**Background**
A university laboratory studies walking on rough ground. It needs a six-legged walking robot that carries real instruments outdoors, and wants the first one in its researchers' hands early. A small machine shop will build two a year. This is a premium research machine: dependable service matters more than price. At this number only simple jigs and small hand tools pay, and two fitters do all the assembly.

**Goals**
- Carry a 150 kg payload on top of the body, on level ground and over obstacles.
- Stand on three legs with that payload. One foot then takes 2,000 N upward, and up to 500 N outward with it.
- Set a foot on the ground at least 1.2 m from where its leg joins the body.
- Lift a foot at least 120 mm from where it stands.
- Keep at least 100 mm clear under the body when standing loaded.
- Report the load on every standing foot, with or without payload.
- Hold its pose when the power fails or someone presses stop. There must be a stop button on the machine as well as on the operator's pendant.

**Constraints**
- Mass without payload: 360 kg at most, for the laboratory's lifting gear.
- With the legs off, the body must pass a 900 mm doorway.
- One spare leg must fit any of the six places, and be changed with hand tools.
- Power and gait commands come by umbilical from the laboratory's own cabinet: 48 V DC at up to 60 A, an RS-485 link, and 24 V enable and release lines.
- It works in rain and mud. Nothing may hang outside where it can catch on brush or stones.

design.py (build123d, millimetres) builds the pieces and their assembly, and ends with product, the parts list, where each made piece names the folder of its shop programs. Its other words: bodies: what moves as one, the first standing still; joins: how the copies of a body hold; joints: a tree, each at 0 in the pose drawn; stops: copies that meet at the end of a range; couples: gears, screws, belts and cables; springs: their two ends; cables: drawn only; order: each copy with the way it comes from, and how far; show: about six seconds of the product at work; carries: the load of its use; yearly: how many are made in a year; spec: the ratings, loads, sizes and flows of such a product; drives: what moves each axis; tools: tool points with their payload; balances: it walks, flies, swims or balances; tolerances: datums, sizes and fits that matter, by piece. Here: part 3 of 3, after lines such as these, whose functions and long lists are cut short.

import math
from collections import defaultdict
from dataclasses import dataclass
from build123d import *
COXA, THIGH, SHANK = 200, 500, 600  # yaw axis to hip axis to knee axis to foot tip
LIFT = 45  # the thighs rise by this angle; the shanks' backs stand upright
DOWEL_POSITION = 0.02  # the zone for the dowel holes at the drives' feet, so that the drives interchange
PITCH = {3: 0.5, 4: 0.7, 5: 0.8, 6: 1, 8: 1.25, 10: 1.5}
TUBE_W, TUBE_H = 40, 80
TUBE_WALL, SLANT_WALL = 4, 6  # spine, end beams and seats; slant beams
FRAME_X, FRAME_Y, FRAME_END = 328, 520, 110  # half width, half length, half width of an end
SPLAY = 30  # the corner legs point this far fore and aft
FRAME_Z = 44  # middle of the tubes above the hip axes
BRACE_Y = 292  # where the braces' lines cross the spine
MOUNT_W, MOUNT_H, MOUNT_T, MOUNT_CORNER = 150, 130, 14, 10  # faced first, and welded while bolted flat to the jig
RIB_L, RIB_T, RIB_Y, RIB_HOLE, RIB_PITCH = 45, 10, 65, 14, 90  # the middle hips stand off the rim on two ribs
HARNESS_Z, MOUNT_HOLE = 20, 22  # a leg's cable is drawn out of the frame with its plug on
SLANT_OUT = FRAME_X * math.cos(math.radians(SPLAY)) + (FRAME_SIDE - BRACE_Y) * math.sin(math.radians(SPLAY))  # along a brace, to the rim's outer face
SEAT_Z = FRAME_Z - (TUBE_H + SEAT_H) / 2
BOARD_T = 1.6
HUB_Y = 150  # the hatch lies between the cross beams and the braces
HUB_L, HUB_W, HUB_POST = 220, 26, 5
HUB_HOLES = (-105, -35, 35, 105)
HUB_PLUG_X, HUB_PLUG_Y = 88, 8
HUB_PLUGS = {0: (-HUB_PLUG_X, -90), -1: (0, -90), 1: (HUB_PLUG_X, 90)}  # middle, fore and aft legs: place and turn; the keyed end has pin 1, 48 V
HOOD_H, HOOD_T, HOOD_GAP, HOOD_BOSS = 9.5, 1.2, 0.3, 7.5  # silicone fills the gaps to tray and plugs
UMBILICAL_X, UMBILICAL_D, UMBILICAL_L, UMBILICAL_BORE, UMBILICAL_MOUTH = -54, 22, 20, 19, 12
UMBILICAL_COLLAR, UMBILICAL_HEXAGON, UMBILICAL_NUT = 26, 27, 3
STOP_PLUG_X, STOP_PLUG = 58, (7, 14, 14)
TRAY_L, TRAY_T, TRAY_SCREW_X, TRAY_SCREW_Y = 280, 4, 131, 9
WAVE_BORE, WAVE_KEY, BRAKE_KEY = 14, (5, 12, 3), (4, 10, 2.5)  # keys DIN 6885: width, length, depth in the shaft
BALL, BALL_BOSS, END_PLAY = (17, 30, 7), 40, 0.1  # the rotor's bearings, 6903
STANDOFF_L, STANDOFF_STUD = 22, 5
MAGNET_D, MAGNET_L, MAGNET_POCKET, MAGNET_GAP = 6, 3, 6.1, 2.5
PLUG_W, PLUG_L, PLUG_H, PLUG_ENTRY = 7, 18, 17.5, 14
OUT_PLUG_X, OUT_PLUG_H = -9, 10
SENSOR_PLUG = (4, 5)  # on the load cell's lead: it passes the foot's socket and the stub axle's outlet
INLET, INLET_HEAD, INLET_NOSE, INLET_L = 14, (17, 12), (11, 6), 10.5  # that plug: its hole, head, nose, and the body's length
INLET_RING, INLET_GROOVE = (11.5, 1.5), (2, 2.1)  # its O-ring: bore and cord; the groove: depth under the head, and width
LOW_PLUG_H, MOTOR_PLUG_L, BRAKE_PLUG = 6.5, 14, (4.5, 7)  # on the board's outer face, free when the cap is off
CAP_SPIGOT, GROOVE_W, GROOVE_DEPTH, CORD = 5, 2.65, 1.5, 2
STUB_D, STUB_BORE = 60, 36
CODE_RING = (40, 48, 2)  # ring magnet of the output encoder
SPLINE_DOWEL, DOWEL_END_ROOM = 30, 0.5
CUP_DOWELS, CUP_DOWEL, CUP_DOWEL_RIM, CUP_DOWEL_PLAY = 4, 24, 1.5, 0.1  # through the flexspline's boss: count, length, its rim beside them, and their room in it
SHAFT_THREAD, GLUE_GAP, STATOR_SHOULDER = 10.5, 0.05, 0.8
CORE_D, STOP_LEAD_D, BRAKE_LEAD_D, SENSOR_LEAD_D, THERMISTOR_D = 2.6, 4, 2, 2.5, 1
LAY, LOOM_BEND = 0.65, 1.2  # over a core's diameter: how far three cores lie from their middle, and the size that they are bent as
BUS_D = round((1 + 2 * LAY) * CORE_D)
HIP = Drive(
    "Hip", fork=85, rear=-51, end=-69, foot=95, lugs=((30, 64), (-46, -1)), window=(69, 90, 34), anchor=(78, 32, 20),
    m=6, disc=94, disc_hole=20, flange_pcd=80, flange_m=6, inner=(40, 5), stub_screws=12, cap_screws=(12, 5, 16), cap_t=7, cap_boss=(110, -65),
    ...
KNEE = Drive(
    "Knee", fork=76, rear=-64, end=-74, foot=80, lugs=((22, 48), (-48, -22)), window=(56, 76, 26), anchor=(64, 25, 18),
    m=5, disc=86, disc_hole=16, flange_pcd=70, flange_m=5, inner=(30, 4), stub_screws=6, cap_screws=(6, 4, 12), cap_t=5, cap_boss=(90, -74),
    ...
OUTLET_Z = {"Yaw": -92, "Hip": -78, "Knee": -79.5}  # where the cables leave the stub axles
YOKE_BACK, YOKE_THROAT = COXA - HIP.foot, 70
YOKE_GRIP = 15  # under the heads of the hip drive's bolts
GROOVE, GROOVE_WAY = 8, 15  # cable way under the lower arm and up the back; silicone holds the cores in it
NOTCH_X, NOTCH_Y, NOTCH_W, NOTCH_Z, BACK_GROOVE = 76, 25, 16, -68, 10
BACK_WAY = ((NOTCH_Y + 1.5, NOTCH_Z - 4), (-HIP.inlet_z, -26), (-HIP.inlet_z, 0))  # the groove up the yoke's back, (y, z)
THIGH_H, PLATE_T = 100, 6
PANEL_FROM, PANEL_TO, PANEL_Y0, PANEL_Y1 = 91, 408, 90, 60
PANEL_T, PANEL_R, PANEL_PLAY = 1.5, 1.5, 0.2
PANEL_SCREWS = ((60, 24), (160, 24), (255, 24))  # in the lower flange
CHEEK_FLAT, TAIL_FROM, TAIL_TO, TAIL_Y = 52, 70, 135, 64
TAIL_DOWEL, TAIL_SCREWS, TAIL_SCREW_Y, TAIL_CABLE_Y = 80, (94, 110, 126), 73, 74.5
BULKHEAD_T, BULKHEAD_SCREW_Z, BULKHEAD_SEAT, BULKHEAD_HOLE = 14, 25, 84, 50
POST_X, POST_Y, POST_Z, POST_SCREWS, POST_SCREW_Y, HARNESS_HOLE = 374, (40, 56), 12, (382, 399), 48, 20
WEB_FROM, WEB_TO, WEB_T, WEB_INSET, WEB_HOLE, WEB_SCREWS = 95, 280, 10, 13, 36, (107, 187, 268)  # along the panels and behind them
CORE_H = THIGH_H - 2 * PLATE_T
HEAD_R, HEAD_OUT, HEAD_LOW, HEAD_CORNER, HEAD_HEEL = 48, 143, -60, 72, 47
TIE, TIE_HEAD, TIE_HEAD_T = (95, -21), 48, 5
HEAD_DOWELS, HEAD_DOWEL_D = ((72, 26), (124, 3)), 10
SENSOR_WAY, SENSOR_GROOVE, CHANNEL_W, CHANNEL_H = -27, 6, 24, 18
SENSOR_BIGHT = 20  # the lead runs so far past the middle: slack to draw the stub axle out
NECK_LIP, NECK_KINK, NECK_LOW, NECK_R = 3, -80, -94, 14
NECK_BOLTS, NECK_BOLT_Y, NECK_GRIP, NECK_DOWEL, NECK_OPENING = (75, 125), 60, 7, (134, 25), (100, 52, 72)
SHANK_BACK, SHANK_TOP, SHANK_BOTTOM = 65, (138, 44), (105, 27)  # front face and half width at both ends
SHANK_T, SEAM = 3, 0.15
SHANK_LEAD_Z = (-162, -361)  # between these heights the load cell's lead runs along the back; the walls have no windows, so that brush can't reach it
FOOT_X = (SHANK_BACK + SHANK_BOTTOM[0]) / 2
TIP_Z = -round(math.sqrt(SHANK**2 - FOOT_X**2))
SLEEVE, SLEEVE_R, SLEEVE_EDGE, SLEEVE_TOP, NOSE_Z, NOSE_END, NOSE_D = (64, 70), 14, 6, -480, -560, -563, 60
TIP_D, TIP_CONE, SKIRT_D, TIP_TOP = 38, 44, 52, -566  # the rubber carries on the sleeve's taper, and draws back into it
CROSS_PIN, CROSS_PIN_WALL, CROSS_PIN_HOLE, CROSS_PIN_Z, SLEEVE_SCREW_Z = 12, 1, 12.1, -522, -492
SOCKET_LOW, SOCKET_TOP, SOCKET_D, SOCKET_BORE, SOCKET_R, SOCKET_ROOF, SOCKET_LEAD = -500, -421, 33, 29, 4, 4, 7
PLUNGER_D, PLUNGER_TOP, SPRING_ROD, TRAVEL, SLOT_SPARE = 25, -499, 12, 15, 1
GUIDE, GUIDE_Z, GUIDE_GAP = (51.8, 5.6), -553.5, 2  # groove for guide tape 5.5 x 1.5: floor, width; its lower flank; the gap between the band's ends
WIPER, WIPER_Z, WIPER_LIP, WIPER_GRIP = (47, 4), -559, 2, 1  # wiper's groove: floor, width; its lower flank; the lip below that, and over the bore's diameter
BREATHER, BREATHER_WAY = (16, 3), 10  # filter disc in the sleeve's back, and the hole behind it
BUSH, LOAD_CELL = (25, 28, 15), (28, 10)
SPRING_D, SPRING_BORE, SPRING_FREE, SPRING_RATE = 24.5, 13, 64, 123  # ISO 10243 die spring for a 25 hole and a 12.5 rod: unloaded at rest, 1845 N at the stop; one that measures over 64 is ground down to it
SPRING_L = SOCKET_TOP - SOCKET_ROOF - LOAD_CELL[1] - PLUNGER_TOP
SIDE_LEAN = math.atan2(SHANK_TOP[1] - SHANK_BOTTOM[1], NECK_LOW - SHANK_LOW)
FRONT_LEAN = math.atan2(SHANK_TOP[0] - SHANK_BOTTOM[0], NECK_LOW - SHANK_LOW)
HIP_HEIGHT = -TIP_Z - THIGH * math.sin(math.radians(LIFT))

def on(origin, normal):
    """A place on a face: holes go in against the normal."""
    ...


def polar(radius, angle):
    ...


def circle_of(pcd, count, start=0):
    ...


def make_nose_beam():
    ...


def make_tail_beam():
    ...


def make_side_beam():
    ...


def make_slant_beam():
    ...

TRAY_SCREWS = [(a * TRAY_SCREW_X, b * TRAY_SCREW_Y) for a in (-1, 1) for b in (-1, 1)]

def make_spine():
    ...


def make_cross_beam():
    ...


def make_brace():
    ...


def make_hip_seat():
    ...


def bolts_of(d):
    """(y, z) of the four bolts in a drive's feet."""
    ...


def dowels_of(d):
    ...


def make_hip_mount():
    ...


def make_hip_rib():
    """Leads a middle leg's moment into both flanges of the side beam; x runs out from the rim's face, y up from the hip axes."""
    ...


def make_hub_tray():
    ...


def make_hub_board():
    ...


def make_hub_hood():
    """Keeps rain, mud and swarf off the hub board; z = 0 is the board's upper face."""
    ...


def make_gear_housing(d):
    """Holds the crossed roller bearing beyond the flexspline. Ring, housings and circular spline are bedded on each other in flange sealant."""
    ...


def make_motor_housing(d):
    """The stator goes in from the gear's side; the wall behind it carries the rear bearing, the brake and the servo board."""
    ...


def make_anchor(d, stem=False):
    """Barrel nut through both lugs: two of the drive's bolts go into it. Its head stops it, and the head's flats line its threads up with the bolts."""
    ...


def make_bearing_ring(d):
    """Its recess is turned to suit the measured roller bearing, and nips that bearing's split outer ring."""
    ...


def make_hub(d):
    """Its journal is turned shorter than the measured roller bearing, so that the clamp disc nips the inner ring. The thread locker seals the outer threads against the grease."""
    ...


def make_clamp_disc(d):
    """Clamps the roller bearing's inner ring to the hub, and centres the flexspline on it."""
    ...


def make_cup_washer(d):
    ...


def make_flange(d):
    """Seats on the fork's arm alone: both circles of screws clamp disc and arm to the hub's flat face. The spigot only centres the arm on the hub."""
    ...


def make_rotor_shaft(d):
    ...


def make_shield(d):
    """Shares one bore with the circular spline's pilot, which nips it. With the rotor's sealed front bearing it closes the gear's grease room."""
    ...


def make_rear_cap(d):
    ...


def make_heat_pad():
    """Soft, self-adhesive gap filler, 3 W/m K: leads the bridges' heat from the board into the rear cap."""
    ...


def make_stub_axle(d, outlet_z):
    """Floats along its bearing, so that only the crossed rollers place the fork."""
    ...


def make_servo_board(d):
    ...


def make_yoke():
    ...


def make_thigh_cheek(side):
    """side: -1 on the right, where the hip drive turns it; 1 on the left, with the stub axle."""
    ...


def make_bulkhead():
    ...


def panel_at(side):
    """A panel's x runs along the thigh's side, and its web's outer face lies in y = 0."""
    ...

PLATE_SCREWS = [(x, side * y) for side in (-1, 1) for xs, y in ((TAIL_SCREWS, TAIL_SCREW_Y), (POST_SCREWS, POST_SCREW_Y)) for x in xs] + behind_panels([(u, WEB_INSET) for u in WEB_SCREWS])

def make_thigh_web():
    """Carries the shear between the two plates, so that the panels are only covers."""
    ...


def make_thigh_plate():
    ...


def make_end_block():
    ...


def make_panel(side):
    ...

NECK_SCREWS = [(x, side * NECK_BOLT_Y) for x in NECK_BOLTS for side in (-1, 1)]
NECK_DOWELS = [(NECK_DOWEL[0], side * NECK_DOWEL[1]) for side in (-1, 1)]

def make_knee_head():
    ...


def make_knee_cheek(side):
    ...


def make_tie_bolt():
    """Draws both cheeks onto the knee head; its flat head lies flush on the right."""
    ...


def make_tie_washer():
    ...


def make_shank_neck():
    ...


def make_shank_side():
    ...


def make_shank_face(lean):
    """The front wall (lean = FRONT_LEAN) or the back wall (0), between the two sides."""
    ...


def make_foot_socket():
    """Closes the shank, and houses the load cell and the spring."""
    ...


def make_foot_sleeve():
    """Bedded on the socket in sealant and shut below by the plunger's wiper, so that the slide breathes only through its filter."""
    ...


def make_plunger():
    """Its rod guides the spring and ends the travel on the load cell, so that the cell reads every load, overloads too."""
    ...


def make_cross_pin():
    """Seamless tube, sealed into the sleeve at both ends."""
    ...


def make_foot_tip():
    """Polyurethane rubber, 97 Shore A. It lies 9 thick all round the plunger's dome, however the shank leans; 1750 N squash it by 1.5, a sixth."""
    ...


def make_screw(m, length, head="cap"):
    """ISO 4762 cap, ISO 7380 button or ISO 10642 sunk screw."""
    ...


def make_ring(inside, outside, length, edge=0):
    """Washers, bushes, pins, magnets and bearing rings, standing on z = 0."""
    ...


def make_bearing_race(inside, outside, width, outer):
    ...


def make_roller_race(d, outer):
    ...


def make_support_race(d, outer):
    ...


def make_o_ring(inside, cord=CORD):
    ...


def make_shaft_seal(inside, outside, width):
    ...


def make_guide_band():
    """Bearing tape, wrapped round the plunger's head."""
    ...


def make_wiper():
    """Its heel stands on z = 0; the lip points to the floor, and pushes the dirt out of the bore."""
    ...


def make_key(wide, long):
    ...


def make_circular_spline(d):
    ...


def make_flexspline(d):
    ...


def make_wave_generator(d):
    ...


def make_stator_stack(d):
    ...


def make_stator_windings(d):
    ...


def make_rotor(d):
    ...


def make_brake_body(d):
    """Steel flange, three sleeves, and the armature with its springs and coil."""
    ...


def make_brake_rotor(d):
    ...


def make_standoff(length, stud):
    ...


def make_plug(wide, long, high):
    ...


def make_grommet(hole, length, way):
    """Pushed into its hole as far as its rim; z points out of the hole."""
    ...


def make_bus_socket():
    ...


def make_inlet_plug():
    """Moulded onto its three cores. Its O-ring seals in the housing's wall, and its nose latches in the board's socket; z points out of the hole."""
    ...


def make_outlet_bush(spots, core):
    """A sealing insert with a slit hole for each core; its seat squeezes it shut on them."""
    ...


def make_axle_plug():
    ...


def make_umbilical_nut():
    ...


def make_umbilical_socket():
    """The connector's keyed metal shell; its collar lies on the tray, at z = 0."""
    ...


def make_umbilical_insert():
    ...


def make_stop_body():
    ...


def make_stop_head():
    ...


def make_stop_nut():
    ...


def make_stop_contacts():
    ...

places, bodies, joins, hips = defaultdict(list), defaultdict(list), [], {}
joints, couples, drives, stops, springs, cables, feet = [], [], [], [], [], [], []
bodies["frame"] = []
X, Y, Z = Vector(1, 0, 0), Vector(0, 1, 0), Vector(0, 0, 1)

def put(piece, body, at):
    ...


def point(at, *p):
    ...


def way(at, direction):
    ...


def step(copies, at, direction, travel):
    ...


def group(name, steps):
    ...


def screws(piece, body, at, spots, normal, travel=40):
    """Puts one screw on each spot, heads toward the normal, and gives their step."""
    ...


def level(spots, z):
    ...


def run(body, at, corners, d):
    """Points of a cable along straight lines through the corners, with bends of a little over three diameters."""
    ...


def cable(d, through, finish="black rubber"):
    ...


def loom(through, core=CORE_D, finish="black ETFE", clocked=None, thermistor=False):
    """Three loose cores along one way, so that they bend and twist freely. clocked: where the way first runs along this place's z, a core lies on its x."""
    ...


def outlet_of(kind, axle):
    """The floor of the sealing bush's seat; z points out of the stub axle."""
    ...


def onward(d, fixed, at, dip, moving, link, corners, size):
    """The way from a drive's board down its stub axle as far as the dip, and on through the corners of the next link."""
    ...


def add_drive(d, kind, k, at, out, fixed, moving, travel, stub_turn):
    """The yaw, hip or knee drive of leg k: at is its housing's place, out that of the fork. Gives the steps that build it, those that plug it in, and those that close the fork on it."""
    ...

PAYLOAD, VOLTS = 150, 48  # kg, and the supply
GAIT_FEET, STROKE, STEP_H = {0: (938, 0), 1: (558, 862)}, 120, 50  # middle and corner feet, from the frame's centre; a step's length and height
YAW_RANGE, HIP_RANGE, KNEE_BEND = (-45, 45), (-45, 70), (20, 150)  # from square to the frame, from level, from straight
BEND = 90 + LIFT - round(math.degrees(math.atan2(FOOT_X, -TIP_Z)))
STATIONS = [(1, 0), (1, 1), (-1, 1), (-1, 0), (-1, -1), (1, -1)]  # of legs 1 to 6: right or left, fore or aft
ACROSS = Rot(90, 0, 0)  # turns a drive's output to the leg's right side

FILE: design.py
def add_shank(k, at):
    """Knee head, welded shank and sprung foot of leg k; at is the knee axis."""
    body, foot = f"shank {k}", f"foot {k}"
    axis = at * Pos(FOOT_X, 0, 0)
    down = lambda lean, inward: -Z * math.cos(lean) + inward * math.sin(lean)
    neck, socket = put("Shank neck", body, at), put("Foot socket", body, axis)
    back = put("Shank back", body, at * Plane((SHANK_BACK, 0, NECK_LOW), x_dir=-Z, z_dir=X).location)
    front = put("Shank front", body, at * Plane((SHANK_TOP[0], 0, NECK_LOW), x_dir=down(FRONT_LEAN, -X), z_dir=down(FRONT_LEAN, -X).cross(-Y)).location)
    sides = [put("Shank side", body, at * Plane((0, side * SHANK_TOP[1], NECK_LOW), x_dir=down(SIDE_LEAN, -side * Y), z_dir=down(SIDE_LEAN, -side * Y).cross(X)).location * Pos(0, 0, -SHANK_T * (side < 0)))
             for side in (-1, 1)]
    joins.extend([[wall, end, "weld"] for wall in (back, front, *sides) for end in (neck, socket)] + [[wall, side, "weld"] for wall in (back, front) for side in sides])  # TIG, ground flush; dipped in primer, inside too

    sleeve, plunger, tip = put("Foot sleeve", body, axis), put("Plunger", foot, axis), put("Foot tip", foot, axis * Pos(0, 0, TIP_TOP))
    bush, breather = put("Plunger bush", body, axis * Pos(0, 0, SOCKET_LOW - BUSH[2])), put("Breather", body, axis * on((-SLEEVE[0] / 2, 0, CROSS_PIN_Z), X))
    rings = [put("Guide band", foot, axis * Pos(0, 0, GUIDE_Z)), put("Wiper", foot, axis * Pos(0, 0, WIPER_Z))]
    pin = put("Cross pin", body, axis * on((0, -SLEEVE[1] / 2, CROSS_PIN_Z), Y))
    spring, cell = put("Foot spring", body, axis * Pos(0, 0, PLUNGER_TOP)), put("Load cell", body, axis * Pos(0, 0, PLUNGER_TOP + SPRING_L))
    grommet = put("Lead grommet", body, axis * Pos(0, 0, SOCKET_TOP))
    joins.extend([[bush, sleeve, "press"], [breather, sleeve, "glue"], [pin, sleeve, "glue"], [tip, plunger, "glue"], [cell, socket, "glue"], [grommet, socket, "press"]])
    joints.append({"name": foot, "type": "slide", "on": body, "moves": foot, "at": point(axis, 0, 0, CROSS_PIN_Z), "axis": way(at, Z), "range": [0, TRAVEL]})
    stops.extend({"joint": foot, "at": end, "between": [plunger, stop]} for end, stop in ((0, pin), (TRAVEL, cell)))
    springs.append({"copy": spring, "from": [foot, point(axis, 0, 0, PLUNGER_TOP)], "to": [body, point(axis, 0, 0, PLUNGER_TOP + SPRING_L)]})
    feet.append({"on": tip, "at": point(axis, 0, 0, TIP_Z), "payload_kg": 0})

    head, cheeks = put("Knee head", body, at), [put(f"Knee cheek {name}", body, at) for name in ("right", "left")]
    pins = [[put("Dowel 10", body, at * on((x, side * (KNEE.fork - 13), z), side * Y)) for x, z in HEAD_DOWELS] for side in (-1, 1)]
    dowels = [put("Dowel 8", body, at * Pos(x, y, HEAD_LOW - 8)) for x, y in NECK_DOWELS]
    joins.extend([p, head, "press"] for p in (*pins[0], *pins[1], *dowels))
    tie_y = KNEE.arm_z - TIE_HEAD_T
    return group(body, [
        neck, step(back, at, -Z, 10), step(front, at, -Z, 10), step(sides[0], at, -Y, 10), step(sides[1], at, Y, 10), step(socket, at, -Z, 70),
        step(grommet, at, Z, HEAD_LOW - SOCKET_TOP + 20), step(cell, at, -Z, 90), step(spring, at, -Z, 80),
        group(foot, [sleeve, step(bush, at, Z, 45), step(breather, at, -X, 10), group(f"plunger {k}", [plunger, step(tip, at, -Z, 25), {"put": rings, "in_place": "opened"}]),
                     step(f"@plunger {k}", at, -Z, 120), step(pin, at, Y, 80)]), step(f"@{foot}", at, -Z, 40),
        *(screws("Sleeve screw", body, axis, [(0, side * SLEEVE[1] / 2, SLEEVE_SCREW_Z)], side * Y) for side in (-1, 1)),
        group(f"head {k}", [
            head, step(dowels, at, -Z, 15), step(pins[0], at, -Y, 20), step(pins[1], at, Y, 20), step(cheeks[0], at, -Y, 20), step(cheeks[1], at, Y, 20),
            step(put("Tie bolt", body, at * on((TIE[0], -tie_y, TIE[1]), Y)), at, -Y, 180), step(put("Tie washer", body, at * on((TIE[0], tie_y, TIE[1]), Y)), at, Y, 20),
            screws("Tie screw", body, at, [(TIE[0], KNEE.arm_z, TIE[1])], Y)]),
        step(f"@head {k}", at, Z, 20), screws("Screw M8x25", body, at, level(NECK_SCREWS, HEAD_LOW - NECK_GRIP), -Z)])

def add_leg(k, at):
    """Leg k, with its yaw axis and the height of its hip axis at the given place."""
    coxa, thigh, shank = f"coxa {k}", f"thigh {k}", f"shank {k}"
    hip = at * Pos(COXA, 0, 0)
    beam = hip * Rot(0, -LIFT, 0)
    knee = beam * Pos(THIGH, 0, 0)
    lower = knee * Rot(0, LIFT, 0)
    yoke = put("Yoke", coxa, at)
    yaw_drive, yaw_inlet, yaw_close = add_drive(HIP, "Yaw", k, at, at, "frame", coxa, YAW_RANGE, GROOVE_WAY)
    hip_drive, hip_inlet, hip_close = add_drive(HIP, "Hip", k, hip * ACROSS, beam * ACROSS, coxa, thigh, [v - LIFT for v in HIP_RANGE], 0)
    knee_drive, knee_inlet, knee_close = add_drive(KNEE, "Knee", k, knee * ACROSS, lower * ACROSS, thigh, shank, [BEND - v for v in KNEE_BEND[::-1]], SENSOR_WAY)
    yaw_drive["steps"] += yaw_inlet
    hip_drive["steps"] += hip_inlet

    middle, fork = TAIL_FROM + BULKHEAD_T / 2, []
    for name, side in (("right", -1), ("left", 1)):
        cheek = put(f"Thigh cheek {name}", thigh, beam)
        fork += [step(cheek, beam, side * Y, 20), screws("Screw M6x35", thigh, beam, [(middle, side * BULKHEAD_SEAT, z) for z in (-BULKHEAD_SCREW_Z, BULKHEAD_SCREW_Z)], side * Y)]
        for up in (-1, 1):
            dowel = put("Dowel 8", thigh, beam * on((TAIL_DOWEL, side * TAIL_SCREW_Y, up * THIGH_H / 2), -up * Z))
            fork.append(step(dowel, beam, up * Z, 20))
            joins.append([dowel, cheek, "press"])
    fork = group(f"fork {k}", [put("Bulkhead", thigh, beam * Plane((middle, 0, 0), x_dir=Y, z_dir=X).location), *fork])
    webs = [put("Thigh web", thigh, beam * panel_at(side) * Pos(0, -side * WEB_INSET, -PANEL_PLAY / 2) * ACROSS) for side in (-1, 1)]
    box = group(thigh, [
        put("End block", thigh, beam), knee_drive, step(f"@knee {k} drive", beam, X, 20),
        screws("Screw M8x35", thigh, beam, [(PANEL_TO, -z, y) for y, z in bolts_of(KNEE)], -X, 70),
        *(s for up in (-1, 1) for s in (
            step(put("Thigh plate", thigh, beam * Rot(90 - 90 * up, 0, 0) * Pos(0, 0, CORE_H / 2)), beam, up * Z, 20),
            *([fork, step(f"@fork {k}", beam, Z, 20), step(webs, beam, Z, 20)] if up < 0 else []),
            screws("Plate screw", thigh, beam, level(PLATE_SCREWS, up * THIGH_H / 2), up * Z)))])
    panels = [s for name, side in (("right", -1), ("left", 1)) for s in (
        step(put(f"Panel {name}", thigh, beam * panel_at(side)), beam, side * Y, 70),
        screws("Panel screw", thigh, beam * panel_at(side), [(u, -side * v, -(THIGH_H + PANEL_PLAY) / 2 - PANEL_T) for u, v in PANEL_SCREWS], -Z))]
    leg = group(f"leg {k}", [
        yoke, hip_drive, step(f"@hip {k} drive", at, X, 20), screws("Screw M10x40", coxa, at, [(YOKE_BACK - YOKE_GRIP, -z, y) for y, z in bolts_of(HIP)], -X, 60),
        yaw_drive, step(f"@yaw {k} drive", at, -X, 140), *yaw_close,
        box, step(f"@{thigh}", beam, X, 140), *hip_close, *knee_inlet, add_shank(k, lower), step(f"@{shank}", lower, X, 130), *knee_close, *panels])

    under, riser, bundle = OUTLET_Z["Yaw"], YOKE_BACK - BACK_GROOVE / 2 - 1, LOOM_BEND * CORE_D
    loom(onward(HIP, "frame", at, under, coxa, at, [
        *((*polar(r, GROOVE_WAY), under) for r in (STUB_BORE / 4, NOTCH_X + BUS_D)), *((riser, *p) for p in BACK_WAY), (COXA - HIP.inlet_r - INLET_HEAD[1], *BACK_WAY[2])], bundle),
        clocked=outlet_of("Yaw", at * Rot(0, 0, GROOVE_WAY)))
    out, dip = -OUTLET_Z["Hip"], HIP.arm_z
    loom(onward(HIP, coxa, hip * ACROSS, -dip, thigh, beam, [
        (STUB_BORE / 2 - 7.5, dip, 0), (STUB_BORE / 2 - 7.5, out, 0), (STUB_D / 2 + 5, out, 0), (TAIL_FROM - 10, TAIL_CABLE_Y, 0), (TAIL_TO + 10, TAIL_CABLE_Y, 0),
        (TAIL_TO + 70, -KNEE.inlet_z, -30), (POST_X - 70, -KNEE.inlet_z, -30), (POST_X - 15, -KNEE.inlet_z, 0), (THIGH - KNEE.inlet_r - INLET_HEAD[1], -KNEE.inlet_z, 0)], bundle),
        clocked=outlet_of("Hip", beam * ACROSS))
    out, (x, z), turn = -OUTLET_Z["Knee"], polar(STUB_BORE / 4, SENSOR_WAY), NECK_OPENING[0] * math.tan(math.radians(SENSOR_WAY))
    cable(SENSOR_LEAD_D, onward(KNEE, thigh, knee * ACROSS, -KNEE.arm_z, shank, lower, [
        (x, out, z), (NECK_OPENING[0], out, turn), (NECK_OPENING[0], -SENSOR_BIGHT, turn), (NECK_OPENING[0] - 15, -SENSOR_BIGHT, NECK_LOW), (SHANK_BACK + 7, 30, SHANK_LEAD_Z[0]),
        (SHANK_BACK + 7, 20, SHANK_LEAD_Z[1]), (FOOT_X, 0, SOCKET_TOP + 12), (FOOT_X, 0, SOCKET_TOP - SOCKET_ROOF)], SENSOR_LEAD_D))
    return leg


def add_robot():
    """Frame, hub and legs; gives the order of assembly."""
    base = Pos(0, 0, HIP_HEIGHT)
    deck = base * Pos(0, 0, FRAME_Z)
    beam = lambda piece, at: put(piece, "frame", at)
    along = deck * Rot(0, 0, 90)
    spine = beam("Spine", along)
    ends = {1: beam("Tail beam", deck * Pos(0, FRAME_Y - TUBE_W / 2)), -1: beam("Nose beam", deck * Rot(0, 0, 180) * Pos(0, FRAME_Y - TUBE_W / 2))}
    order = [{"put": [spine]}, *(step(ends[s], deck, s * Y, 20) for s in ends)]
    # The whole frame is MAG welded in a jig. Ribs, cross beams, braces and mitres are bevelled by grinder and welded through; the flares at the tubes' corners are filled and ground flush.
    joins.extend([spine, end, "weld"] for end in ends.values())
    rims, mounts, legs = {}, [], []
    tray = along * Pos(HUB_Y, 0, -TUBE_H / 2)
    hub = tray * Pos(0, 0, HUB_POST)
    plugs = []
    for k, (side, end) in enumerate(STATIONS, 1):
        heading = end * SPLAY if side > 0 else 180 - end * SPLAY
        line = deck * Pos(0, end * BRACE_Y) * Rot(0, 0, heading)
        flip = Rot(180 * (side * end < 0), 0, 0)
        out = SLANT_OUT if end else FRAME_X
        strut = beam("Brace", line * flip) if end else beam("Cross beam", line)
        rim = rims[side, end] = beam("Slant beam" if end else "Side beam", line * flip * Plane((out - TUBE_W / 2, 0, 0), x_dir=Y, z_dir=-Z).location)
        line = line * Pos(0, 0, -FRAME_Z)
        seat = beam("Hip seat", line * Pos(out - TUBE_W / 2, 0, SEAT_Z) * Rot(0, 0, 90))
        ribs = [] if end else [beam("Hip rib", line * Pos(out, y + RIB_T / 2) * ACROSS) for y in (-RIB_Y, RIB_Y)]
        face = out + MOUNT_T + RIB_L * (not end)
        mount = beam("Hip mount", line * Plane((face, 0, 0), x_dir=Y, z_dir=X).location)
        order += [step(strut, line, Z, 90), step(rim, line, Z, 90)]
        mounts += [step(seat, line, -Z, 20), *([step(ribs, line, X, 20)] if ribs else []), step(mount, line, X, 20)]
        joins.extend([[strut, spine, "weld"], [strut, rim, "weld"], [seat, rim, "weld"], *([a, b, "weld"] for a in ribs or [mount] for b in (rim, seat)), *([rib, mount, "weld"] for rib in ribs)])
        at = hips[k] = line * Pos(face + HIP.foot, 0, 0)
        legs += [add_leg(k, at), step(f"@leg {k}", at, X, 20), screws("Screw M10x40", "frame", at, [(-HIP.foot - MOUNT_T, y, z) for y, z in bolts_of(HIP)], -X, 140)]

        seat_x, turn = HUB_PLUGS[end]
        plugs.append(beam("Bus plug", hub * Pos(seat_x, -side * HUB_PLUG_Y, BOARD_T) * Rot(0, 0, turn)))
        y, z, drop, roof = HUB_Y + seat_x, FRAME_Z - TUBE_H / 2 + HUB_POST + BOARD_T + PLUG_ENTRY, 4 - HIP.window[1], FRAME_Z + TUBE_H / 2 - 2 * BUS_D
        port = end * (BRACE_Y + HUB_PLUG_Y * math.tan(math.radians(SPLAY)))
        spine_way = {0: [(y - PLUG_L / 2, z), (0, z)], 1: [(y + PLUG_L / 2, z), (y + 25, z), (port, HARNESS_Z)],
                     -1: [(y - PLUG_L / 2, z), (y - 28, z), (y - 40, roof), (-TUBE_W / 2, roof), (-TUBE_W, HARNESS_Z - 5), (port, HARNESS_Z)]}[end]
        lead = [(side * HUB_PLUG_Y, *p) for p in spine_way] + [(side * TUBE_W, 0, z), (side * 2 * TUBE_W, 0, HARNESS_Z)] * (not end)
        onto = [(drop, 0, HARNESS_Z), (drop, 0, HIP.inlet_z), (-HIP.inlet_r - INLET_HEAD[1], 0, HIP.inlet_z)]
        loom(run("frame", Pos(), [*(point(base, *p) for p in lead), *(point(at, *p) for p in onto)], LOOM_BEND * CORE_D))
    joins.extend([rims[side, end], other, "weld"] for side, end in STATIONS if end for other in (rims[side, 0], ends[end]))

    board, stop_plug = beam("Hub board", hub), beam("Stop plug", hub * Pos(STOP_PLUG_X, 0, BOARD_T))
    shell, insert = (beam(piece, tray * Pos(UMBILICAL_X, 0)) for piece in ("Umbilical socket", "Umbilical insert"))
    joins.extend([part, board, "solder"] for part in (*plugs, insert, stop_plug))
    posts = level([(x, 0) for x in HUB_HOLES], 0)
    electrics = [
        group("hub", [beam("Hub tray", tray * Pos(0, 0, -TRAY_T)), screws("Hub post", "frame", tray, posts, Z),
                      group("hub board", [board, step([*plugs, stop_plug], hub, Z, 10), step([shell, insert], hub, -Z, 10)]), step("@hub board", hub, Z, 40),
                      step(beam("Hub hood", hub * Pos(0, 0, BOARD_T)), hub, Z, 30), screws("Hub screw", "frame", hub * Pos(0, 0, BOARD_T + HOOD_H), posts, Z),
                      step(beam("Umbilical nut", tray * Pos(UMBILICAL_X, 0, -TRAY_T - UMBILICAL_NUT)), hub, -Z, 20)]),
        step("@hub", hub, -Z, 40), screws("Tray screw", "frame", tray, level(TRAY_SCREWS, -TRAY_T), -Z)]
    panel = deck * Pos(0, FRAME_Y) * Rot(-90, 0, 0)
    button = [beam("Stop button", panel), put("Stop button head", "stop button", panel)]
    electrics += [step(button, deck, Y, 20), {"put": [beam("Stop button nut", panel * Pos(0, 0, 2 - TUBE_WALL))], "path": [[0, -12, 0], [0, 0, -60]]}, step(beam("Stop button contacts", panel), deck, -Z, 60)]
    joints.append({"name": "stop button", "type": "slide", "on": "frame", "moves": "stop button", "at": point(panel, 0, 0, 0), "axis": way(deck, -Y), "range": [0, 4]})
    top = TUBE_H / 2 - TUBE_WALL - 4
    cable(STOP_LEAD_D, run("frame", deck, [(0, HUB_Y + STOP_PLUG_X, HUB_POST + BOARD_T + STOP_PLUG[2] - TUBE_H / 2), (0, HUB_Y + STOP_PLUG_X, top), (0, FRAME_Y - 120, top), (0, FRAME_Y - 70, 0), (0, FRAME_Y - 28, 0)], STOP_LEAD_D))
    return order + mounts + electrics + legs


ORDER = add_robot()


def copies(piece, shape):
    return [at * shape for at in places[piece]]


if __name__ == "__main__":
    assembly = Compound(children=[
        *copies("Spine", make_spine()),  # Spine
        *copies("Nose beam", make_nose_beam()),  # Nose beam
        *copies("Tail beam", make_tail_beam()),  # Tail beam
        *copies("Side beam", make_side_beam()),  # Side beam
        *copies("Slant beam", make_slant_beam()),  # Slant beam
        *copies("Cross beam", make_cross_beam()),  # Cross beam
        *copies("Brace", make_brace()),  # Brace
        *copies("Hip seat", make_hip_seat()),  # Hip seat
        *copies("Hip rib", make_hip_rib()),  # Hip rib
        *copies("Hip mount", make_hip_mount()),  # Hip mount
        *copies("Hub tray", make_hub_tray()),  # Hub tray
        *copies("Hub board", make_hub_board()),  # Hub board
        *copies("Hub hood", make_hub_hood()),  # Hub hood
        *copies("Umbilical socket", make_umbilical_socket()),  # Umbilical socket
        *copies("Umbilical insert", make_umbilical_insert()),  # Umbilical insert
        *copies("Umbilical nut", make_umbilical_nut()),  # Umbilical nut
        *copies("Stop button", make_stop_body()),  # Stop button
        *copies("Stop button head", make_stop_head()),  # Stop button head
        *copies("Stop button nut", make_stop_nut()),  # Stop button nut
        *copies("Stop button contacts", make_stop_contacts()),  # Stop button contacts
        *copies("Stop plug", make_plug(*STOP_PLUG)),  # Stop plug
        *copies("Yoke", make_yoke()),  # Yoke
        *copies("Thigh cheek right", make_thigh_cheek(-1)),  # Thigh cheek right
        *copies("Thigh cheek left", make_thigh_cheek(1)),  # Thigh cheek left
        *copies("Bulkhead", make_bulkhead()),  # Bulkhead
        *copies("Thigh plate", make_thigh_plate()),  # Thigh plate
        *copies("Thigh web", make_thigh_web()),  # Thigh web
        *copies("End block", make_end_block()),  # End block
        *copies("Panel right", make_panel(-1)),  # Panel right
        *copies("Panel left", make_panel(1)),  # Panel left
        *copies("Knee head", make_knee_head()),  # Knee head
        *copies("Knee cheek right", make_knee_cheek(-1)),  # Knee cheek right
        *copies("Knee cheek left", make_knee_cheek(1)),  # Knee cheek left
        *copies("Tie bolt", make_tie_bolt()),  # Tie bolt
        *copies("Tie washer", make_tie_washer()),  # Tie washer
        *copies("Shank neck", make_shank_neck()),  # Shank neck
        *copies("Shank side", make_shank_side()),  # Shank side
        *copies("Shank front", make_shank_face(FRONT_LEAN)),  # Shank front
        *copies("Shank back", make_shank_face(0)),  # Shank back
        *copies("Foot socket", make_foot_socket()),  # Foot socket
        *copies("Foot sleeve", make_foot_sleeve()),  # Foot sleeve
        *copies("Plunger", make_plunger()),  # Plunger
        *copies("Foot tip", make_foot_tip()),  # Foot tip
        *copies("Foot spring", make_ring(SPRING_BORE, SPRING_D, SPRING_L)),  # Foot spring
        *copies("Plunger bush", make_ring(*BUSH, 0.5)),  # Plunger bush
        *copies("Cross pin", make_cross_pin()),  # Cross pin
        *copies("Guide band", make_guide_band()),  # Guide band
        *copies("Wiper", make_wiper()),  # Wiper
        *copies("Breather", make_ring(0, BREATHER[0] - GLUE_GAP, BREATHER[1], 0.3)),  # Breather
        *copies("Load cell", make_ring(0, *LOAD_CELL, 0.5)),  # Load cell
        *copies("Lead grommet", make_grommet(SOCKET_LEAD, SOCKET_ROOF, SENSOR_LEAD_D)),  # Lead grommet
        *copies("Yaw anchor", make_anchor(HIP, stem=True)),  # Yaw anchor
        *copies("Yaw stub axle", make_stub_axle(HIP, OUTLET_Z["Yaw"])),  # Yaw stub axle
        *copies("Hip motor housing", make_motor_housing(HIP)),  # Hip motor housing
        *copies("Hip anchor", make_anchor(HIP)),  # Hip anchor
        *copies("Hip gear housing", make_gear_housing(HIP)),  # Hip gear housing
        *copies("Hip bearing ring", make_bearing_ring(HIP)),  # Hip bearing ring
        *copies("Hip hub", make_hub(HIP)),  # Hip hub
        *copies("Hip clamp disc", make_clamp_disc(HIP)),  # Hip clamp disc
        *copies("Hip cup washer", make_cup_washer(HIP)),  # Hip cup washer
        *copies("Hip flange", make_flange(HIP)),  # Hip flange
        *copies("Hip rotor shaft", make_rotor_shaft(HIP)),  # Hip rotor shaft
        *copies("Hip shield", make_shield(HIP)),  # Hip shield
        *copies("Hip rear cap", make_rear_cap(HIP)),  # Hip rear cap
        *copies("Hip stub axle", make_stub_axle(HIP, OUTLET_Z["Hip"])),  # Hip stub axle
        *copies("Hip circular spline", make_circular_spline(HIP)),  # Hip circular spline
        *copies("Hip spline dowel", make_ring(0, HIP.m, SPLINE_DOWEL, HIP.m / 10)),  # Hip spline dowel
        *copies("Hip flexspline", make_flexspline(HIP)),  # Hip flexspline
        *copies("Hip cup dowel", make_ring(0, HIP.m, CUP_DOWEL, HIP.m / 10)),  # Hip cup dowel
        *copies("Hip wave generator", make_wave_generator(HIP)),  # Hip wave generator
        *copies("Hip stator stack", make_stator_stack(HIP)),  # Hip stator stack
        *copies("Hip stator windings", make_stator_windings(HIP)),  # Hip stator windings
        *copies("Hip rotor", make_rotor(HIP)),  # Hip rotor
        *copies("Hip brake rotor", make_brake_rotor(HIP)),  # Hip brake rotor
        *copies("Heat pad", make_heat_pad()),  # Heat pad
        *copies("Hip brake", make_brake_body(HIP)),  # Hip brake
        *copies("Hip roller bearing outer", make_roller_race(HIP, True)),  # Hip roller bearing outer
        *copies("Hip roller bearing inner", make_roller_race(HIP, False)),  # Hip roller bearing inner
        *copies("Hip seal", make_shaft_seal(*HIP.seal)),  # Hip seal
        *copies("Hip O-ring", make_o_ring(HIP.rear_bore - 2 * GROOVE_DEPTH)),  # Hip O-ring
        *copies("Knee motor housing", make_motor_housing(KNEE)),  # Knee motor housing
        *copies("Knee anchor", make_anchor(KNEE)),  # Knee anchor
        *copies("Knee gear housing", make_gear_housing(KNEE)),  # Knee gear housing
        *copies("Knee bearing ring", make_bearing_ring(KNEE)),  # Knee bearing ring
        *copies("Knee hub", make_hub(KNEE)),  # Knee hub
        *copies("Knee clamp disc", make_clamp_disc(KNEE)),  # Knee clamp disc
        *copies("Knee cup washer", make_cup_washer(KNEE)),  # Knee cup washer
        *copies("Knee flange", make_flange(KNEE)),  # Knee flange
        *copies("Knee rotor shaft", make_rotor_shaft(KNEE)),  # Knee rotor shaft
        *copies("Knee shield", make_shield(KNEE)),  # Knee shield
        *copies("Knee rear cap", make_rear_cap(KNEE)),  # Knee rear cap
        *copies("Knee stub axle", make_stub_axle(KNEE, OUTLET_Z["Knee"])),  # Knee stub axle
        *copies("Knee circular spline", make_circular_spline(KNEE)),  # Knee circular spline
        *copies("Knee spline dowel", make_ring(0, KNEE.m, SPLINE_DOWEL, KNEE.m / 10)),  # Knee spline dowel
        *copies("Knee flexspline", make_flexspline(KNEE)),  # Knee flexspline
        *copies("Knee cup dowel", make_ring(0, KNEE.m, CUP_DOWEL, KNEE.m / 10)),  # Knee cup dowel
        *copies("Knee wave generator", make_wave_generator(KNEE)),  # Knee wave generator
        *copies("Knee stator stack", make_stator_stack(KNEE)),  # Knee stator stack
        *copies("Knee stator windings", make_stator_windings(KNEE)),  # Knee stator windings
        *copies("Knee rotor", make_rotor(KNEE)),  # Knee rotor
        *copies("Knee brake rotor", make_brake_rotor(KNEE)),  # Knee brake rotor
        *copies("Knee brake", make_brake_body(KNEE)),  # Knee brake
        *copies("Knee roller bearing outer", make_roller_race(KNEE, True)),  # Knee roller bearing outer
        *copies("Knee roller bearing inner", make_roller_race(KNEE, False)),  # Knee roller bearing inner
        *copies("Knee seal", make_shaft_seal(*KNEE.seal)),  # Knee seal
        *copies("Knee O-ring", make_o_ring(KNEE.rear_bore - 2 * GROOVE_DEPTH)),  # Knee O-ring
        *copies("Ball bearing outer", make_bearing_race(*BALL, True)),  # Ball bearing outer
        *copies("Ball bearing inner", make_bearing_race(*BALL, False)),  # Ball bearing inner
        *copies("Support bearing outer", make_support_race(HIP, True)),  # Support bearing outer
        *copies("Support bearing inner", make_support_race(HIP, False)),  # Support bearing inner
        *copies("Knee support bearing outer", make_support_race(KNEE, True)),  # Knee support bearing outer
        *copies("Knee support bearing inner", make_support_race(KNEE, False)),  # Knee support bearing inner
        *copies("Encoder ring", make_ring(*CODE_RING)),  # Encoder ring
        *copies("Encoder magnet", make_ring(0, MAGNET_D, MAGNET_L)),  # Encoder magnet
        *copies("Axle plug", make_axle_plug()),  # Axle plug
        *copies("Outlet bush", make_outlet_bush(circle_of(2 * LAY * CORE_D, 3), CORE_D)),  # Outlet bush
        *copies("Knee outlet bush", make_outlet_bush([(0, 0)], SENSOR_LEAD_D)),  # Knee outlet bush
        *copies("Servo board", make_servo_board(HIP)),  # Servo board
        *copies("Knee servo board", make_servo_board(KNEE)),  # Knee servo board
        *copies("Bus socket", make_bus_socket()),  # Bus socket
        *copies("Inlet plug", make_inlet_plug()),  # Inlet plug
        *copies("Inlet O-ring", make_o_ring(*INLET_RING)),  # Inlet O-ring
        *copies("Bus plug", make_plug(PLUG_W, PLUG_L, PLUG_H)),  # Bus plug
        *copies("Onward plug", make_plug(PLUG_W, PLUG_L, OUT_PLUG_H)),  # Onward plug
        *copies("Sensor plug", make_plug(*SENSOR_PLUG, OUT_PLUG_H)),  # Sensor plug
        *copies("Motor plug", make_plug(PLUG_W, MOTOR_PLUG_L, LOW_PLUG_H)),  # Motor plug
        *copies("Brake plug", make_plug(*BRAKE_PLUG, LOW_PLUG_H)),  # Brake plug
        *copies("Standoff", make_standoff(STANDOFF_L, STANDOFF_STUD)),  # Standoff
        *copies("Hub post", make_standoff(HUB_POST, TRAY_T)),  # Hub post
        *copies("Key 5x12", make_key(*WAVE_KEY[:2])),  # Key 5x12
        *copies("Key 4x10", make_key(*BRAKE_KEY[:2])),  # Key 4x10
        *copies("Dowel 6", make_ring(0, 6, 12, 0.6)),  # Dowel 6
        *copies("Dowel 8", make_ring(0, 8, 16, 0.8)),  # Dowel 8
        *copies("Dowel 10", make_ring(0, 10, 20, 1)),  # Dowel 10
        *copies("Large washer", make_ring(5.3, 20, 1.2)),  # Large washer
        *copies("Plate screw", make_screw(6, 20, "sunk")),  # Plate screw
        *copies("Tie screw", make_screw(10, 30, "sunk")),  # Tie screw
        *copies("Panel screw", make_screw(4, 8, "button")),  # Panel screw
        *copies("Sleeve screw", make_screw(6, 16, "button")),  # Sleeve screw
        *copies("Tray screw", make_screw(3, 8, "button")),  # Tray screw
        *copies("Hub screw", make_screw(3, 14)),  # Hub screw
        *copies("Screw M3x6", make_screw(3, 6)),  # Screw M3x6
        *copies("Screw M3x20", make_screw(3, 20)),  # Screw M3x20
        *copies("Screw M4x12", make_screw(4, 12)),  # Screw M4x12
        *copies("Screw M4x25", make_screw(4, 25)),  # Screw M4x25
        *copies("Screw M5x10", make_screw(5, 10)),  # Screw M5x10
        *copies("Screw M5x16", make_screw(5, 16)),  # Screw M5x16
        *copies("Screw M5x25", make_screw(5, 25)),  # Screw M5x25
        *copies("Screw M5x70", make_screw(5, 70)),  # Screw M5x70
        *copies("Screw M6x16", make_screw(6, 16)),  # Screw M6x16
        *copies("Screw M6x25", make_screw(6, 25)),  # Screw M6x25
        *copies("Screw M6x35", make_screw(6, 35)),  # Screw M6x35
        *copies("Screw M6x75", make_screw(6, 75)),  # Screw M6x75
        *copies("Screw M8x25", make_screw(8, 25)),  # Screw M8x25
        *copies("Screw M8x35", make_screw(8, 35)),  # Screw M8x35
        *copies("Screw M10x25", make_screw(10, 25)),  # Screw M10x25
        *copies("Screw M10x40", make_screw(10, 40)),  # Screw M10x40
    ])

GREY, PALE, YELLOW, DARK = "#747474 paint", "#e2e2e2 paint", "#d8d800 paint", "#2c2c2c anodised"
ALU, STRONG_ALU, STEEL, ALLOY = "aluminium 6061-T6", "aluminium 7075-T6", "structural steel S355", "alloy steel 42CrMo4"


def made(names, material, finish):
    return {name: {"folder": name.lower().replace(" ", "_"), "material": material, "finish": finish} for name in names}


def bought(name, material, finish, grams, **more):
    return {"bought": name, "material": material, "finish": finish, "grams": grams, **more}


def both(*names):
    return [f"{d.name} {name}" for d in (HIP, KNEE) for name in names]


def thread(male, m, start, end, pitch=None):
    return {"male": male, "d": m, "pitch": pitch or PITCH[m], "from": [0, 0, start], "to": [0, 0, end]}


def dowel_holes(spots):
    """Each pair is reamed in one set-up, or through one jig-ground jig, and proved with a two-pin gauge."""
    return {"features": [{"at": list(spot), "size": "H7", "position": DOWEL_POSITION} for spot in spots]}


def drive_units(d, gear, motor, brake, roller, grams):
    n, seal = d.name, "rotary shaft seal {} x {} x {}, NBR".format(*d.seal)
    parts = (("circular spline", gear, "cast iron", GREY), ("flexspline", gear, "alloy steel", "bright steel"), ("wave generator", gear, "bearing steel", "bright steel"),
             ("stator stack", motor, "laminated silicon steel", "steel"), ("stator windings", motor, "copper, potted", "copper"), ("rotor", motor, "steel ring with neodymium magnets", "nickel"),
             ("brake", brake, "mild steel S235", "zinc steel"), ("brake rotor", brake, "steel hub, disc with linings", "black linings"),
             ("roller bearing outer", roller, "bearing steel", "ground steel"), ("roller bearing inner", roller, "bearing steel", "ground steel"), ("seal", seal, "rubber NBR", "black rubber"),
             ("cup dowel", f"hardened dowel pin {d.m} m6 x {CUP_DOWEL}, steel, ISO 8734", "hardened steel, 60 HRC", "ground steel"))
    return {**{f"{n} {part}": bought(*rest, g) for (part, *rest), g in zip(parts, grams)},
            f"{n} spline dowel": {"bought": f"ISO2338 {d.m}x{SPLINE_DOWEL}"},
            f"{n} O-ring": {"bought": f"ORING {d.rear_bore - 2 * GROOVE_DEPTH:g}x{CORD}", "material": "rubber NBR"}}


def foot_at(k, x, y, lift=0):
    """The joint values that put foot k over a place on the floor."""
    out, across, _ = point(hips[k].inverse(), x, y, 0)
    reach, drop = math.hypot(out, across) - COXA, HIP_HEIGHT - lift
    span = math.hypot(reach, drop)
    rise = math.acos((THIGH**2 + span**2 - SHANK**2) / (2 * THIGH * span)) - math.atan2(drop, reach)
    bend = math.acos((span**2 - THIGH**2 - SHANK**2) / (2 * THIGH * SHANK))
    angles = {"yaw": math.degrees(math.atan2(across, out)), "hip": math.degrees(rise) - LIFT, "knee": BEND - math.degrees(bend)}
    return {f"{joint} {k}": round(angle, 1) for joint, angle in angles.items()}


def stride(legs, forward, lift=0):
    """Feet in the walking stance: the odd legs stand forward by this share of half a step, the even legs as far back."""
    move = {}
    for k in legs:
        side, end = STATIONS[k - 1]
        x, y = GAIT_FEET[abs(end)]
        move |= foot_at(k, side * x, end * y - forward * STROKE / 2 * (1 if k % 2 else -1), lift)
    return move


ODD, EVEN = (1, 3, 5), (2, 4, 6)
SHOW = [
    *({"move": stride(pair, 0, lift), "seconds": seconds} for pair in ((1, 4), (2, 5), (3, 6)) for lift, seconds in ((STEP_H, 0.5), (0, 0.2))),
    {"move": stride(ODD, 0, STEP_H), "seconds": 0.2},
    *({"move": move, "seconds": 0.3} for swinging, standing, forward in ((ODD, EVEN, 1), (EVEN, ODD, -1)) * 2
      for move in (stride(ODD + EVEN, forward), stride(standing, 0, STEP_H) | stride(swinging, 0))),
    {"move": stride(ODD, 0), "seconds": 0.2},
    *({"move": move, "seconds": seconds} for move, seconds in (
        (stride([6], 0, STEP_H), 0.2), ({"yaw 6": 20, "hip 6": 10, "knee 6": 55}, 1.3), (stride([6], 0, STEP_H), 1.3), (stride([6], 0), 0.2))),
]

UMBILICAL = "hybrid circular connector M22, board mount on an insulating foot, 2 x 60 A and 7 signal poles, 63 V"
STOP = "emergency stop button 16 mm, 30 mm head, twist release, 2 NC"
SUPPORT_BEARING, KNEE_BEARING = "ball bearing 61910-2RS, 50 x 72 x 12, sealed, 14.6 kN, static 11.8 kN", "thin section bearing 50 x 65 x 7, radial, sealed, 6.1 kN"

# Supply, from the cabinet (main fuse, contactor, brake chopper at 54 V, gait computer) through the umbilical socket to the hub board.
# The umbilical has an angled plug, and its cable grip is shackled through a window of the tail beam.
#   48 V, 60 A; the loaded robot takes 20 A to walk and 35 A to stand up. Each leg has a 40 A fuse, and the controller holds it to 35 A: a hip at peak torque and full speed takes 31.
#   Three loose cores (48 V and return, 2.5 mm2 ETFE, and a screened core of four signals) run from the hub to the yaw drive's inlet plug, and from each onward plug to the next inlet plug.
#   Each harness is finished on the bench, the onward ones threaded through their stub axles, and is laid with both plugs on. To free a drive, the onward plug is pulled through the axle's bore,
#   and the axle is drawn out with its cable, which rides along the yoke's open groove or the left cheek's slot.
#   On each servo board: three half bridges for the motor (orange cores: hip 2.5 mm2, 14 A and 31 A briefly; knee 1 mm2, 7 A and 18 A briefly) and an input for its thermistor (thin lead);
#   a switch for the brake (red lead: 48 V, 0.3 A), with a diode and a suppressor that close it in about 30 ms; 12 V and 3.3 V for the drivers, the controller and its encoders:
#   a chip that faces the magnet on the rotor shaft, and four Hall sensors that read sine and cosine from the ring on the stub axle. All boards are varnished.
#   The knee board's sensor plug feeds and reads the bridge of the foot's load cell.
#   Three CAN lines at 1 Mbit/s, one for each pair of legs, run from knee to knee through the hub and are terminated on the knee boards. The hub carries the inertial unit, and talks to the cabinet on RS-485.
#   Enable line, 24 V: from the cabinet through the stop buttons on the operator's pendant and on the tail beam to a Schmitt trigger on every board, and back to the cabinet's safety relay.
#   When it drops, the brakes close at once while the motors hold; each board shuts its bridges 0.2 to 0.4 s later, and the relay opens the contactor after 0.5 s.
#   Release line, 24 V: after a stop, the pendant's hold-to-run key gives the boards 48 V at 5 A and lets a chosen brake open while all bridges stay off, to free a leg by hand.
product = {
    "name": "Six-legged walking robot",
    "yearly": 2,
    "pieces": {
        **made(["Spine", "Nose beam", "Tail beam", "Side beam", "Slant beam", "Cross beam", "Brace", "Hip seat", "Hip rib", "Hip mount"], STEEL, PALE),
        **made(["Hub tray"], ALU, PALE),
        **made(["Hub hood"], "PA12", "#e2e2e2 plastic"),
        **made(["Hub board", "Servo board", "Knee servo board"], "FR4", "green"),
        **made(["Heat pad"], "silicone", "grey rubber"),
        **made(["Yoke", "Thigh cheek right", "Thigh cheek left", "End block", "Knee cheek right", "Knee cheek left", *both("gear housing", "motor housing")], STRONG_ALU, GREY),
        **made(["Bulkhead", "Thigh web", "Knee head", *both("rear cap")], ALU, GREY),
        **made(["Thigh plate"], STRONG_ALU, "#a8a8a8 paint"),
        **made(["Panel right", "Panel left"], "steel DC01", YELLOW),
        **made(["Shank neck", "Shank side", "Shank front", "Shank back", "Foot socket"], STEEL, GREY),
        **made(["Tie bolt", "Tie washer", *both("bearing ring", "stub axle")], "steel C45", GREY),
        **made(["Yaw stub axle"], "steel C45", "zinc steel"),
        **made(["Yaw anchor", *both("anchor", "hub", "clamp disc")], ALLOY, "blackened steel"),
        **made(both("cup washer"), "steel C45", "blackened steel"),
        **made(both("flange", "rotor shaft"), "stainless steel 303", "bright steel"),
        **made(["Cross pin"], "stainless steel 304", "bright steel"),
        **made(both("shield"), ALU, "aluminium"),
        **made(["Foot sleeve"], ALU, DARK),
        **made(["Plunger"], STRONG_ALU, DARK),
        **made(["Foot tip"], "rubber", "black rubber"),
        "Foot spring": bought(f"die spring ISO 10243, heavy load, 25 x {SPRING_FREE}, free length {SPRING_FREE}, {SPRING_RATE} N/mm", "spring steel", "red paint", 95),
        **drive_units(HIP, "strain wave reducer, high-torque cup component set 40 with two pilots and dowel holes, 160 to 1, 382 N m", "frameless torque motor 108 x 19 with thermistor, bore 68, 48 V, 3.7 N m",
                      "slim spring-applied brake 7 N m, 48 V 14 W, bore 12, 80 x 19", "crossed roller bearing 70 x 100 x 13, split outer ring, 27.7 kN",
                      (885, 340, 510, 375, 305, 230, 525, 50, 200, 150, 12, 5.3)),
        **drive_units(KNEE, "strain wave reducer, high-torque cup component set 32 with two pilots and dowel holes, 160 to 1, 178 N m", "frameless torque motor 88 x 16 with thermistor, bore 54, 48 V, 1.85 N m",
                      "slim spring-applied brake 3.3 N m, 48 V 10 W, bore 12, 66 x 19", "crossed roller bearing 60 x 90 x 13, split outer ring, 24.3 kN",
                      (480, 178, 267, 210, 195, 148, 340, 36, 173, 127, 8, 3.7)),
        "Ball bearing outer": {"bought": "BEARING 6903"},
        "Ball bearing inner": {"bought": "BEARING 6903"},
        "Support bearing outer": bought(SUPPORT_BEARING, "bearing steel", "ground steel", 70),
        "Support bearing inner": bought(SUPPORT_BEARING, "bearing steel", "ground steel", 65),
        "Knee support bearing outer": bought(KNEE_BEARING, "bearing steel", "ground steel", 26),
        "Knee support bearing inner": bought(KNEE_BEARING, "bearing steel", "ground steel", 26),
        "Encoder magnet": bought("encoder disc magnet 6 x 3, N35H, diametral: magnetised across its diameter", "sintered neodymium", "nickel", 0.64),
        "Encoder ring": bought("encoder ring magnet 48 x 40 x 2, magnetised across its diameter", "bonded neodymium", "black", 6),
        "Axle plug": bought("rubber blanking plug for a 36 mm hole, flat head 40", "rubber EPDM", "black rubber", 3.5),
        "Outlet bush": bought("slit rubber sealing insert for an 8 mm hole, 5 long, three ways of 2.6", "rubber EPDM", "black rubber", 0.3),
        "Knee outlet bush": bought("slit rubber sealing insert for an 8 mm hole, 5 long, one way of 2.5", "rubber EPDM", "black rubber", 0.4),
        "Lead grommet": bought("slit push-in rubber cable grommet for a 7 mm hole, 4 long", "rubber EPDM", "black rubber", 0.3),
        "Bus plug": bought("sealed keyed hybrid board connector with angled plug, 2 x 40 A and 4 signal poles, 100 V", "PA6", "yellow plastic", 4),
        "Bus socket": bought("keyed hybrid board socket, side entry, latching, 2 x 40 A and 4 signal poles, 100 V", "PA6", "black plastic", 5),
        "Inlet plug": bought("sealed keyed hybrid cable plug for a 14 mm hole, overmoulded, 2 x 40 A and 4 signal poles, 100 V", "PA6", "black plastic", 9),
        "Inlet O-ring": {"bought": "ORING {}x{}".format(*INLET_RING), "material": "rubber NBR"},
        "Onward plug": bought("keyed hybrid board connector with straight plug, 2 x 40 A and 4 signal poles, 100 V", "PA6", "yellow plastic", 3),
        "Sensor plug": bought("keyed miniature board connector with straight latching plug, 4 poles, 2 A, 100 V", "PA6", "black plastic", 0.3),
        "Motor plug": bought("keyed low board connector with angled plug, 3 x 35 A and 2 signal poles, 100 V", "PA6", "yellow plastic", 2),
        "Brake plug": bought("keyed board connector with angled plug, 2 poles, 2 A, 100 V", "PA6", "white plastic", 0.4),
        "Stop plug": bought("sealed keyed board connector with plug, 4 poles, 2 A, 100 V", "PA6", "white plastic", 1.5),
        "Umbilical socket": bought(UMBILICAL, "brass", "nickel", 23, threads=[thread(True, UMBILICAL_D, 0, -UMBILICAL_L, 1.5)]),
        "Umbilical insert": bought(UMBILICAL, "PBT-GF30", "black plastic", 9),
        "Umbilical nut": bought("thin panel nut M22x1.5, hexagon 27, 3 thick, brass", "brass", "nickel", 6.4, threads=[thread(False, UMBILICAL_D, 0, UMBILICAL_NUT, 1.5)]),
        "Stop button": bought(STOP, "PA6", "black plastic", 5, threads=[thread(True, 16, -9.5, -0.5, 1)]),
        "Stop button head": bought(STOP, "PA6", "red plastic", 6),
        "Stop button nut": bought(STOP, "PA6", "grey plastic", 1.5, threads=[thread(False, 16, -5.9, -2, 1)]),
        "Stop button contacts": bought(STOP, "PA6", "grey plastic", 5),
        "Load cell": bought("compression load cell 28 x 10, flat faces, 5 kN, 1 kohm bridge, sealed", "stainless steel", "bright steel", 35),
        "Plunger bush": bought("wrapped composite bush 25 x 28 x 15", "mild steel strip with sintered bronze and PTFE lining", "tin-plated steel", 14),
        "Guide band": bought("piston guide band 5.5 x 1.5 off the roll, 165 long, carbon-filled PTFE, dry running", "PTFE", "black plastic", 2.7, flexible=True),
        "Wiper": bought("outside wiper seal for a 55 bore, 55 x 47 x 6, NBR", "rubber NBR", "black rubber", 3.4),
        "Breather": bought("sintered vent filter disc 16 x 3, water-repellent", "sintered stainless steel", "#505050 steel", 3),
        "Standoff": bought("male-female hexagon standoff M3 x 22 + 5, 5.5 across flats, brass", "brass", "brass", 4.8, threads=[thread(True, 3, 0, -STANDOFF_STUD), thread(False, 3, STANDOFF_L, STANDOFF_L - 6)]),
        "Hub post": bought("male-female hexagon standoff M3 x 5 + 4, 5.5 across flats, brass", "brass", "brass", 1.1, threads=[thread(True, 3, 0, -TRAY_T), thread(False, 3, HUB_POST, 1)]),
        "Key 5x12": bought("parallel key DIN6885 A 5 x 5 x 12, steel C45", "steel C45", "bright steel", 2.1),
        "Key 4x10": bought("parallel key DIN6885 A 4 x 4 x 10, steel C45", "steel C45", "bright steel", 1.15),
        "Large washer": bought("mudguard washer M5, 20 x 1.2", "mild steel S235", "zinc steel", 2.7),
        **{f"Dowel {size}": {"bought": f"ISO2338 {size}x{2 * size}"} for size in (6, 8, 10)},
        **{name: {"bought": name.replace("Screw", "ISO4762"), "finish": "blackened steel"} for name in places if name.startswith("Screw")},
        "Plate screw": {"bought": "ISO10642 M6x20"},
        "Tie screw": {"bought": "ISO10642 M10x30", "finish": GREY},
        "Panel screw": {"bought": "ISO7380 M4x8", "finish": "blackened steel"},
        "Sleeve screw": {"bought": "ISO7380 M6x16", "finish": "blackened steel"},
        "Tray screw": {"bought": "ISO7380 M3x8"},
        "Hub screw": {"bought": "ISO4762 M3x14"},
    },
    "tolerances": {
        "Hip mount": dowel_holes((x, y, -HIP.dowel / 2) for x, y in dowels_of(HIP)),
        **{f"{d.name} motor housing": dowel_holes((d.dowel / 2 - d.foot, y, z) for y, z in dowels_of(d)) for d in (HIP, KNEE)},
        "Yoke": dowel_holes((YOKE_BACK - HIP.dowel / 2, -z, y) for y, z in dowels_of(HIP)),
        "End block": dowel_holes((THIGH - KNEE.foot - KNEE.dowel / 2, -z, y) for y, z in dowels_of(KNEE)),
        # Cup washer, clamp disc and hub are screwed together under a jig, drilled and reamed as one, and numbered as a set.
        "together": [[f"{d.name} {name}" for name in pair] for d in (HIP, KNEE) for pair in (("cup washer", "clamp disc"), ("cup washer", "hub"), ("clamp disc", "hub"))],
    },
    "bodies": bodies,
    "joins": joins,
    "joints": joints,
    "stops": stops,
    "couples": couples,
    "springs": springs,
    "drives": drives,
    "cables": cables,
    "order": ORDER,
    "balances": True,
    "tools": [{"on": "Spine-1", "at": [0, 0, HIP_HEIGHT + FRAME_Z + TUBE_H / 2], "payload_kg": PAYLOAD}, *feet],
    "carries": [{"on": ["Nose beam-1", "Tail beam-1", *(f"Slant beam-{k}" for k in range(1, 5))], "newtons": round(9.81 * PAYLOAD)}],  # on the rim's eight bolts
    "show": SHOW,
    "spec": {
        "grams": 300000,
        "volts": VOLTS,
        "loads": [
            {"on": "Foot tip-1", "newtons": 2000, "way": [0, 0, 1]},
            {"on": "Foot tip-1", "newtons": 500, "way": [1, 0, 0]},  # the side force that its knee can hold
        ],
    },
}
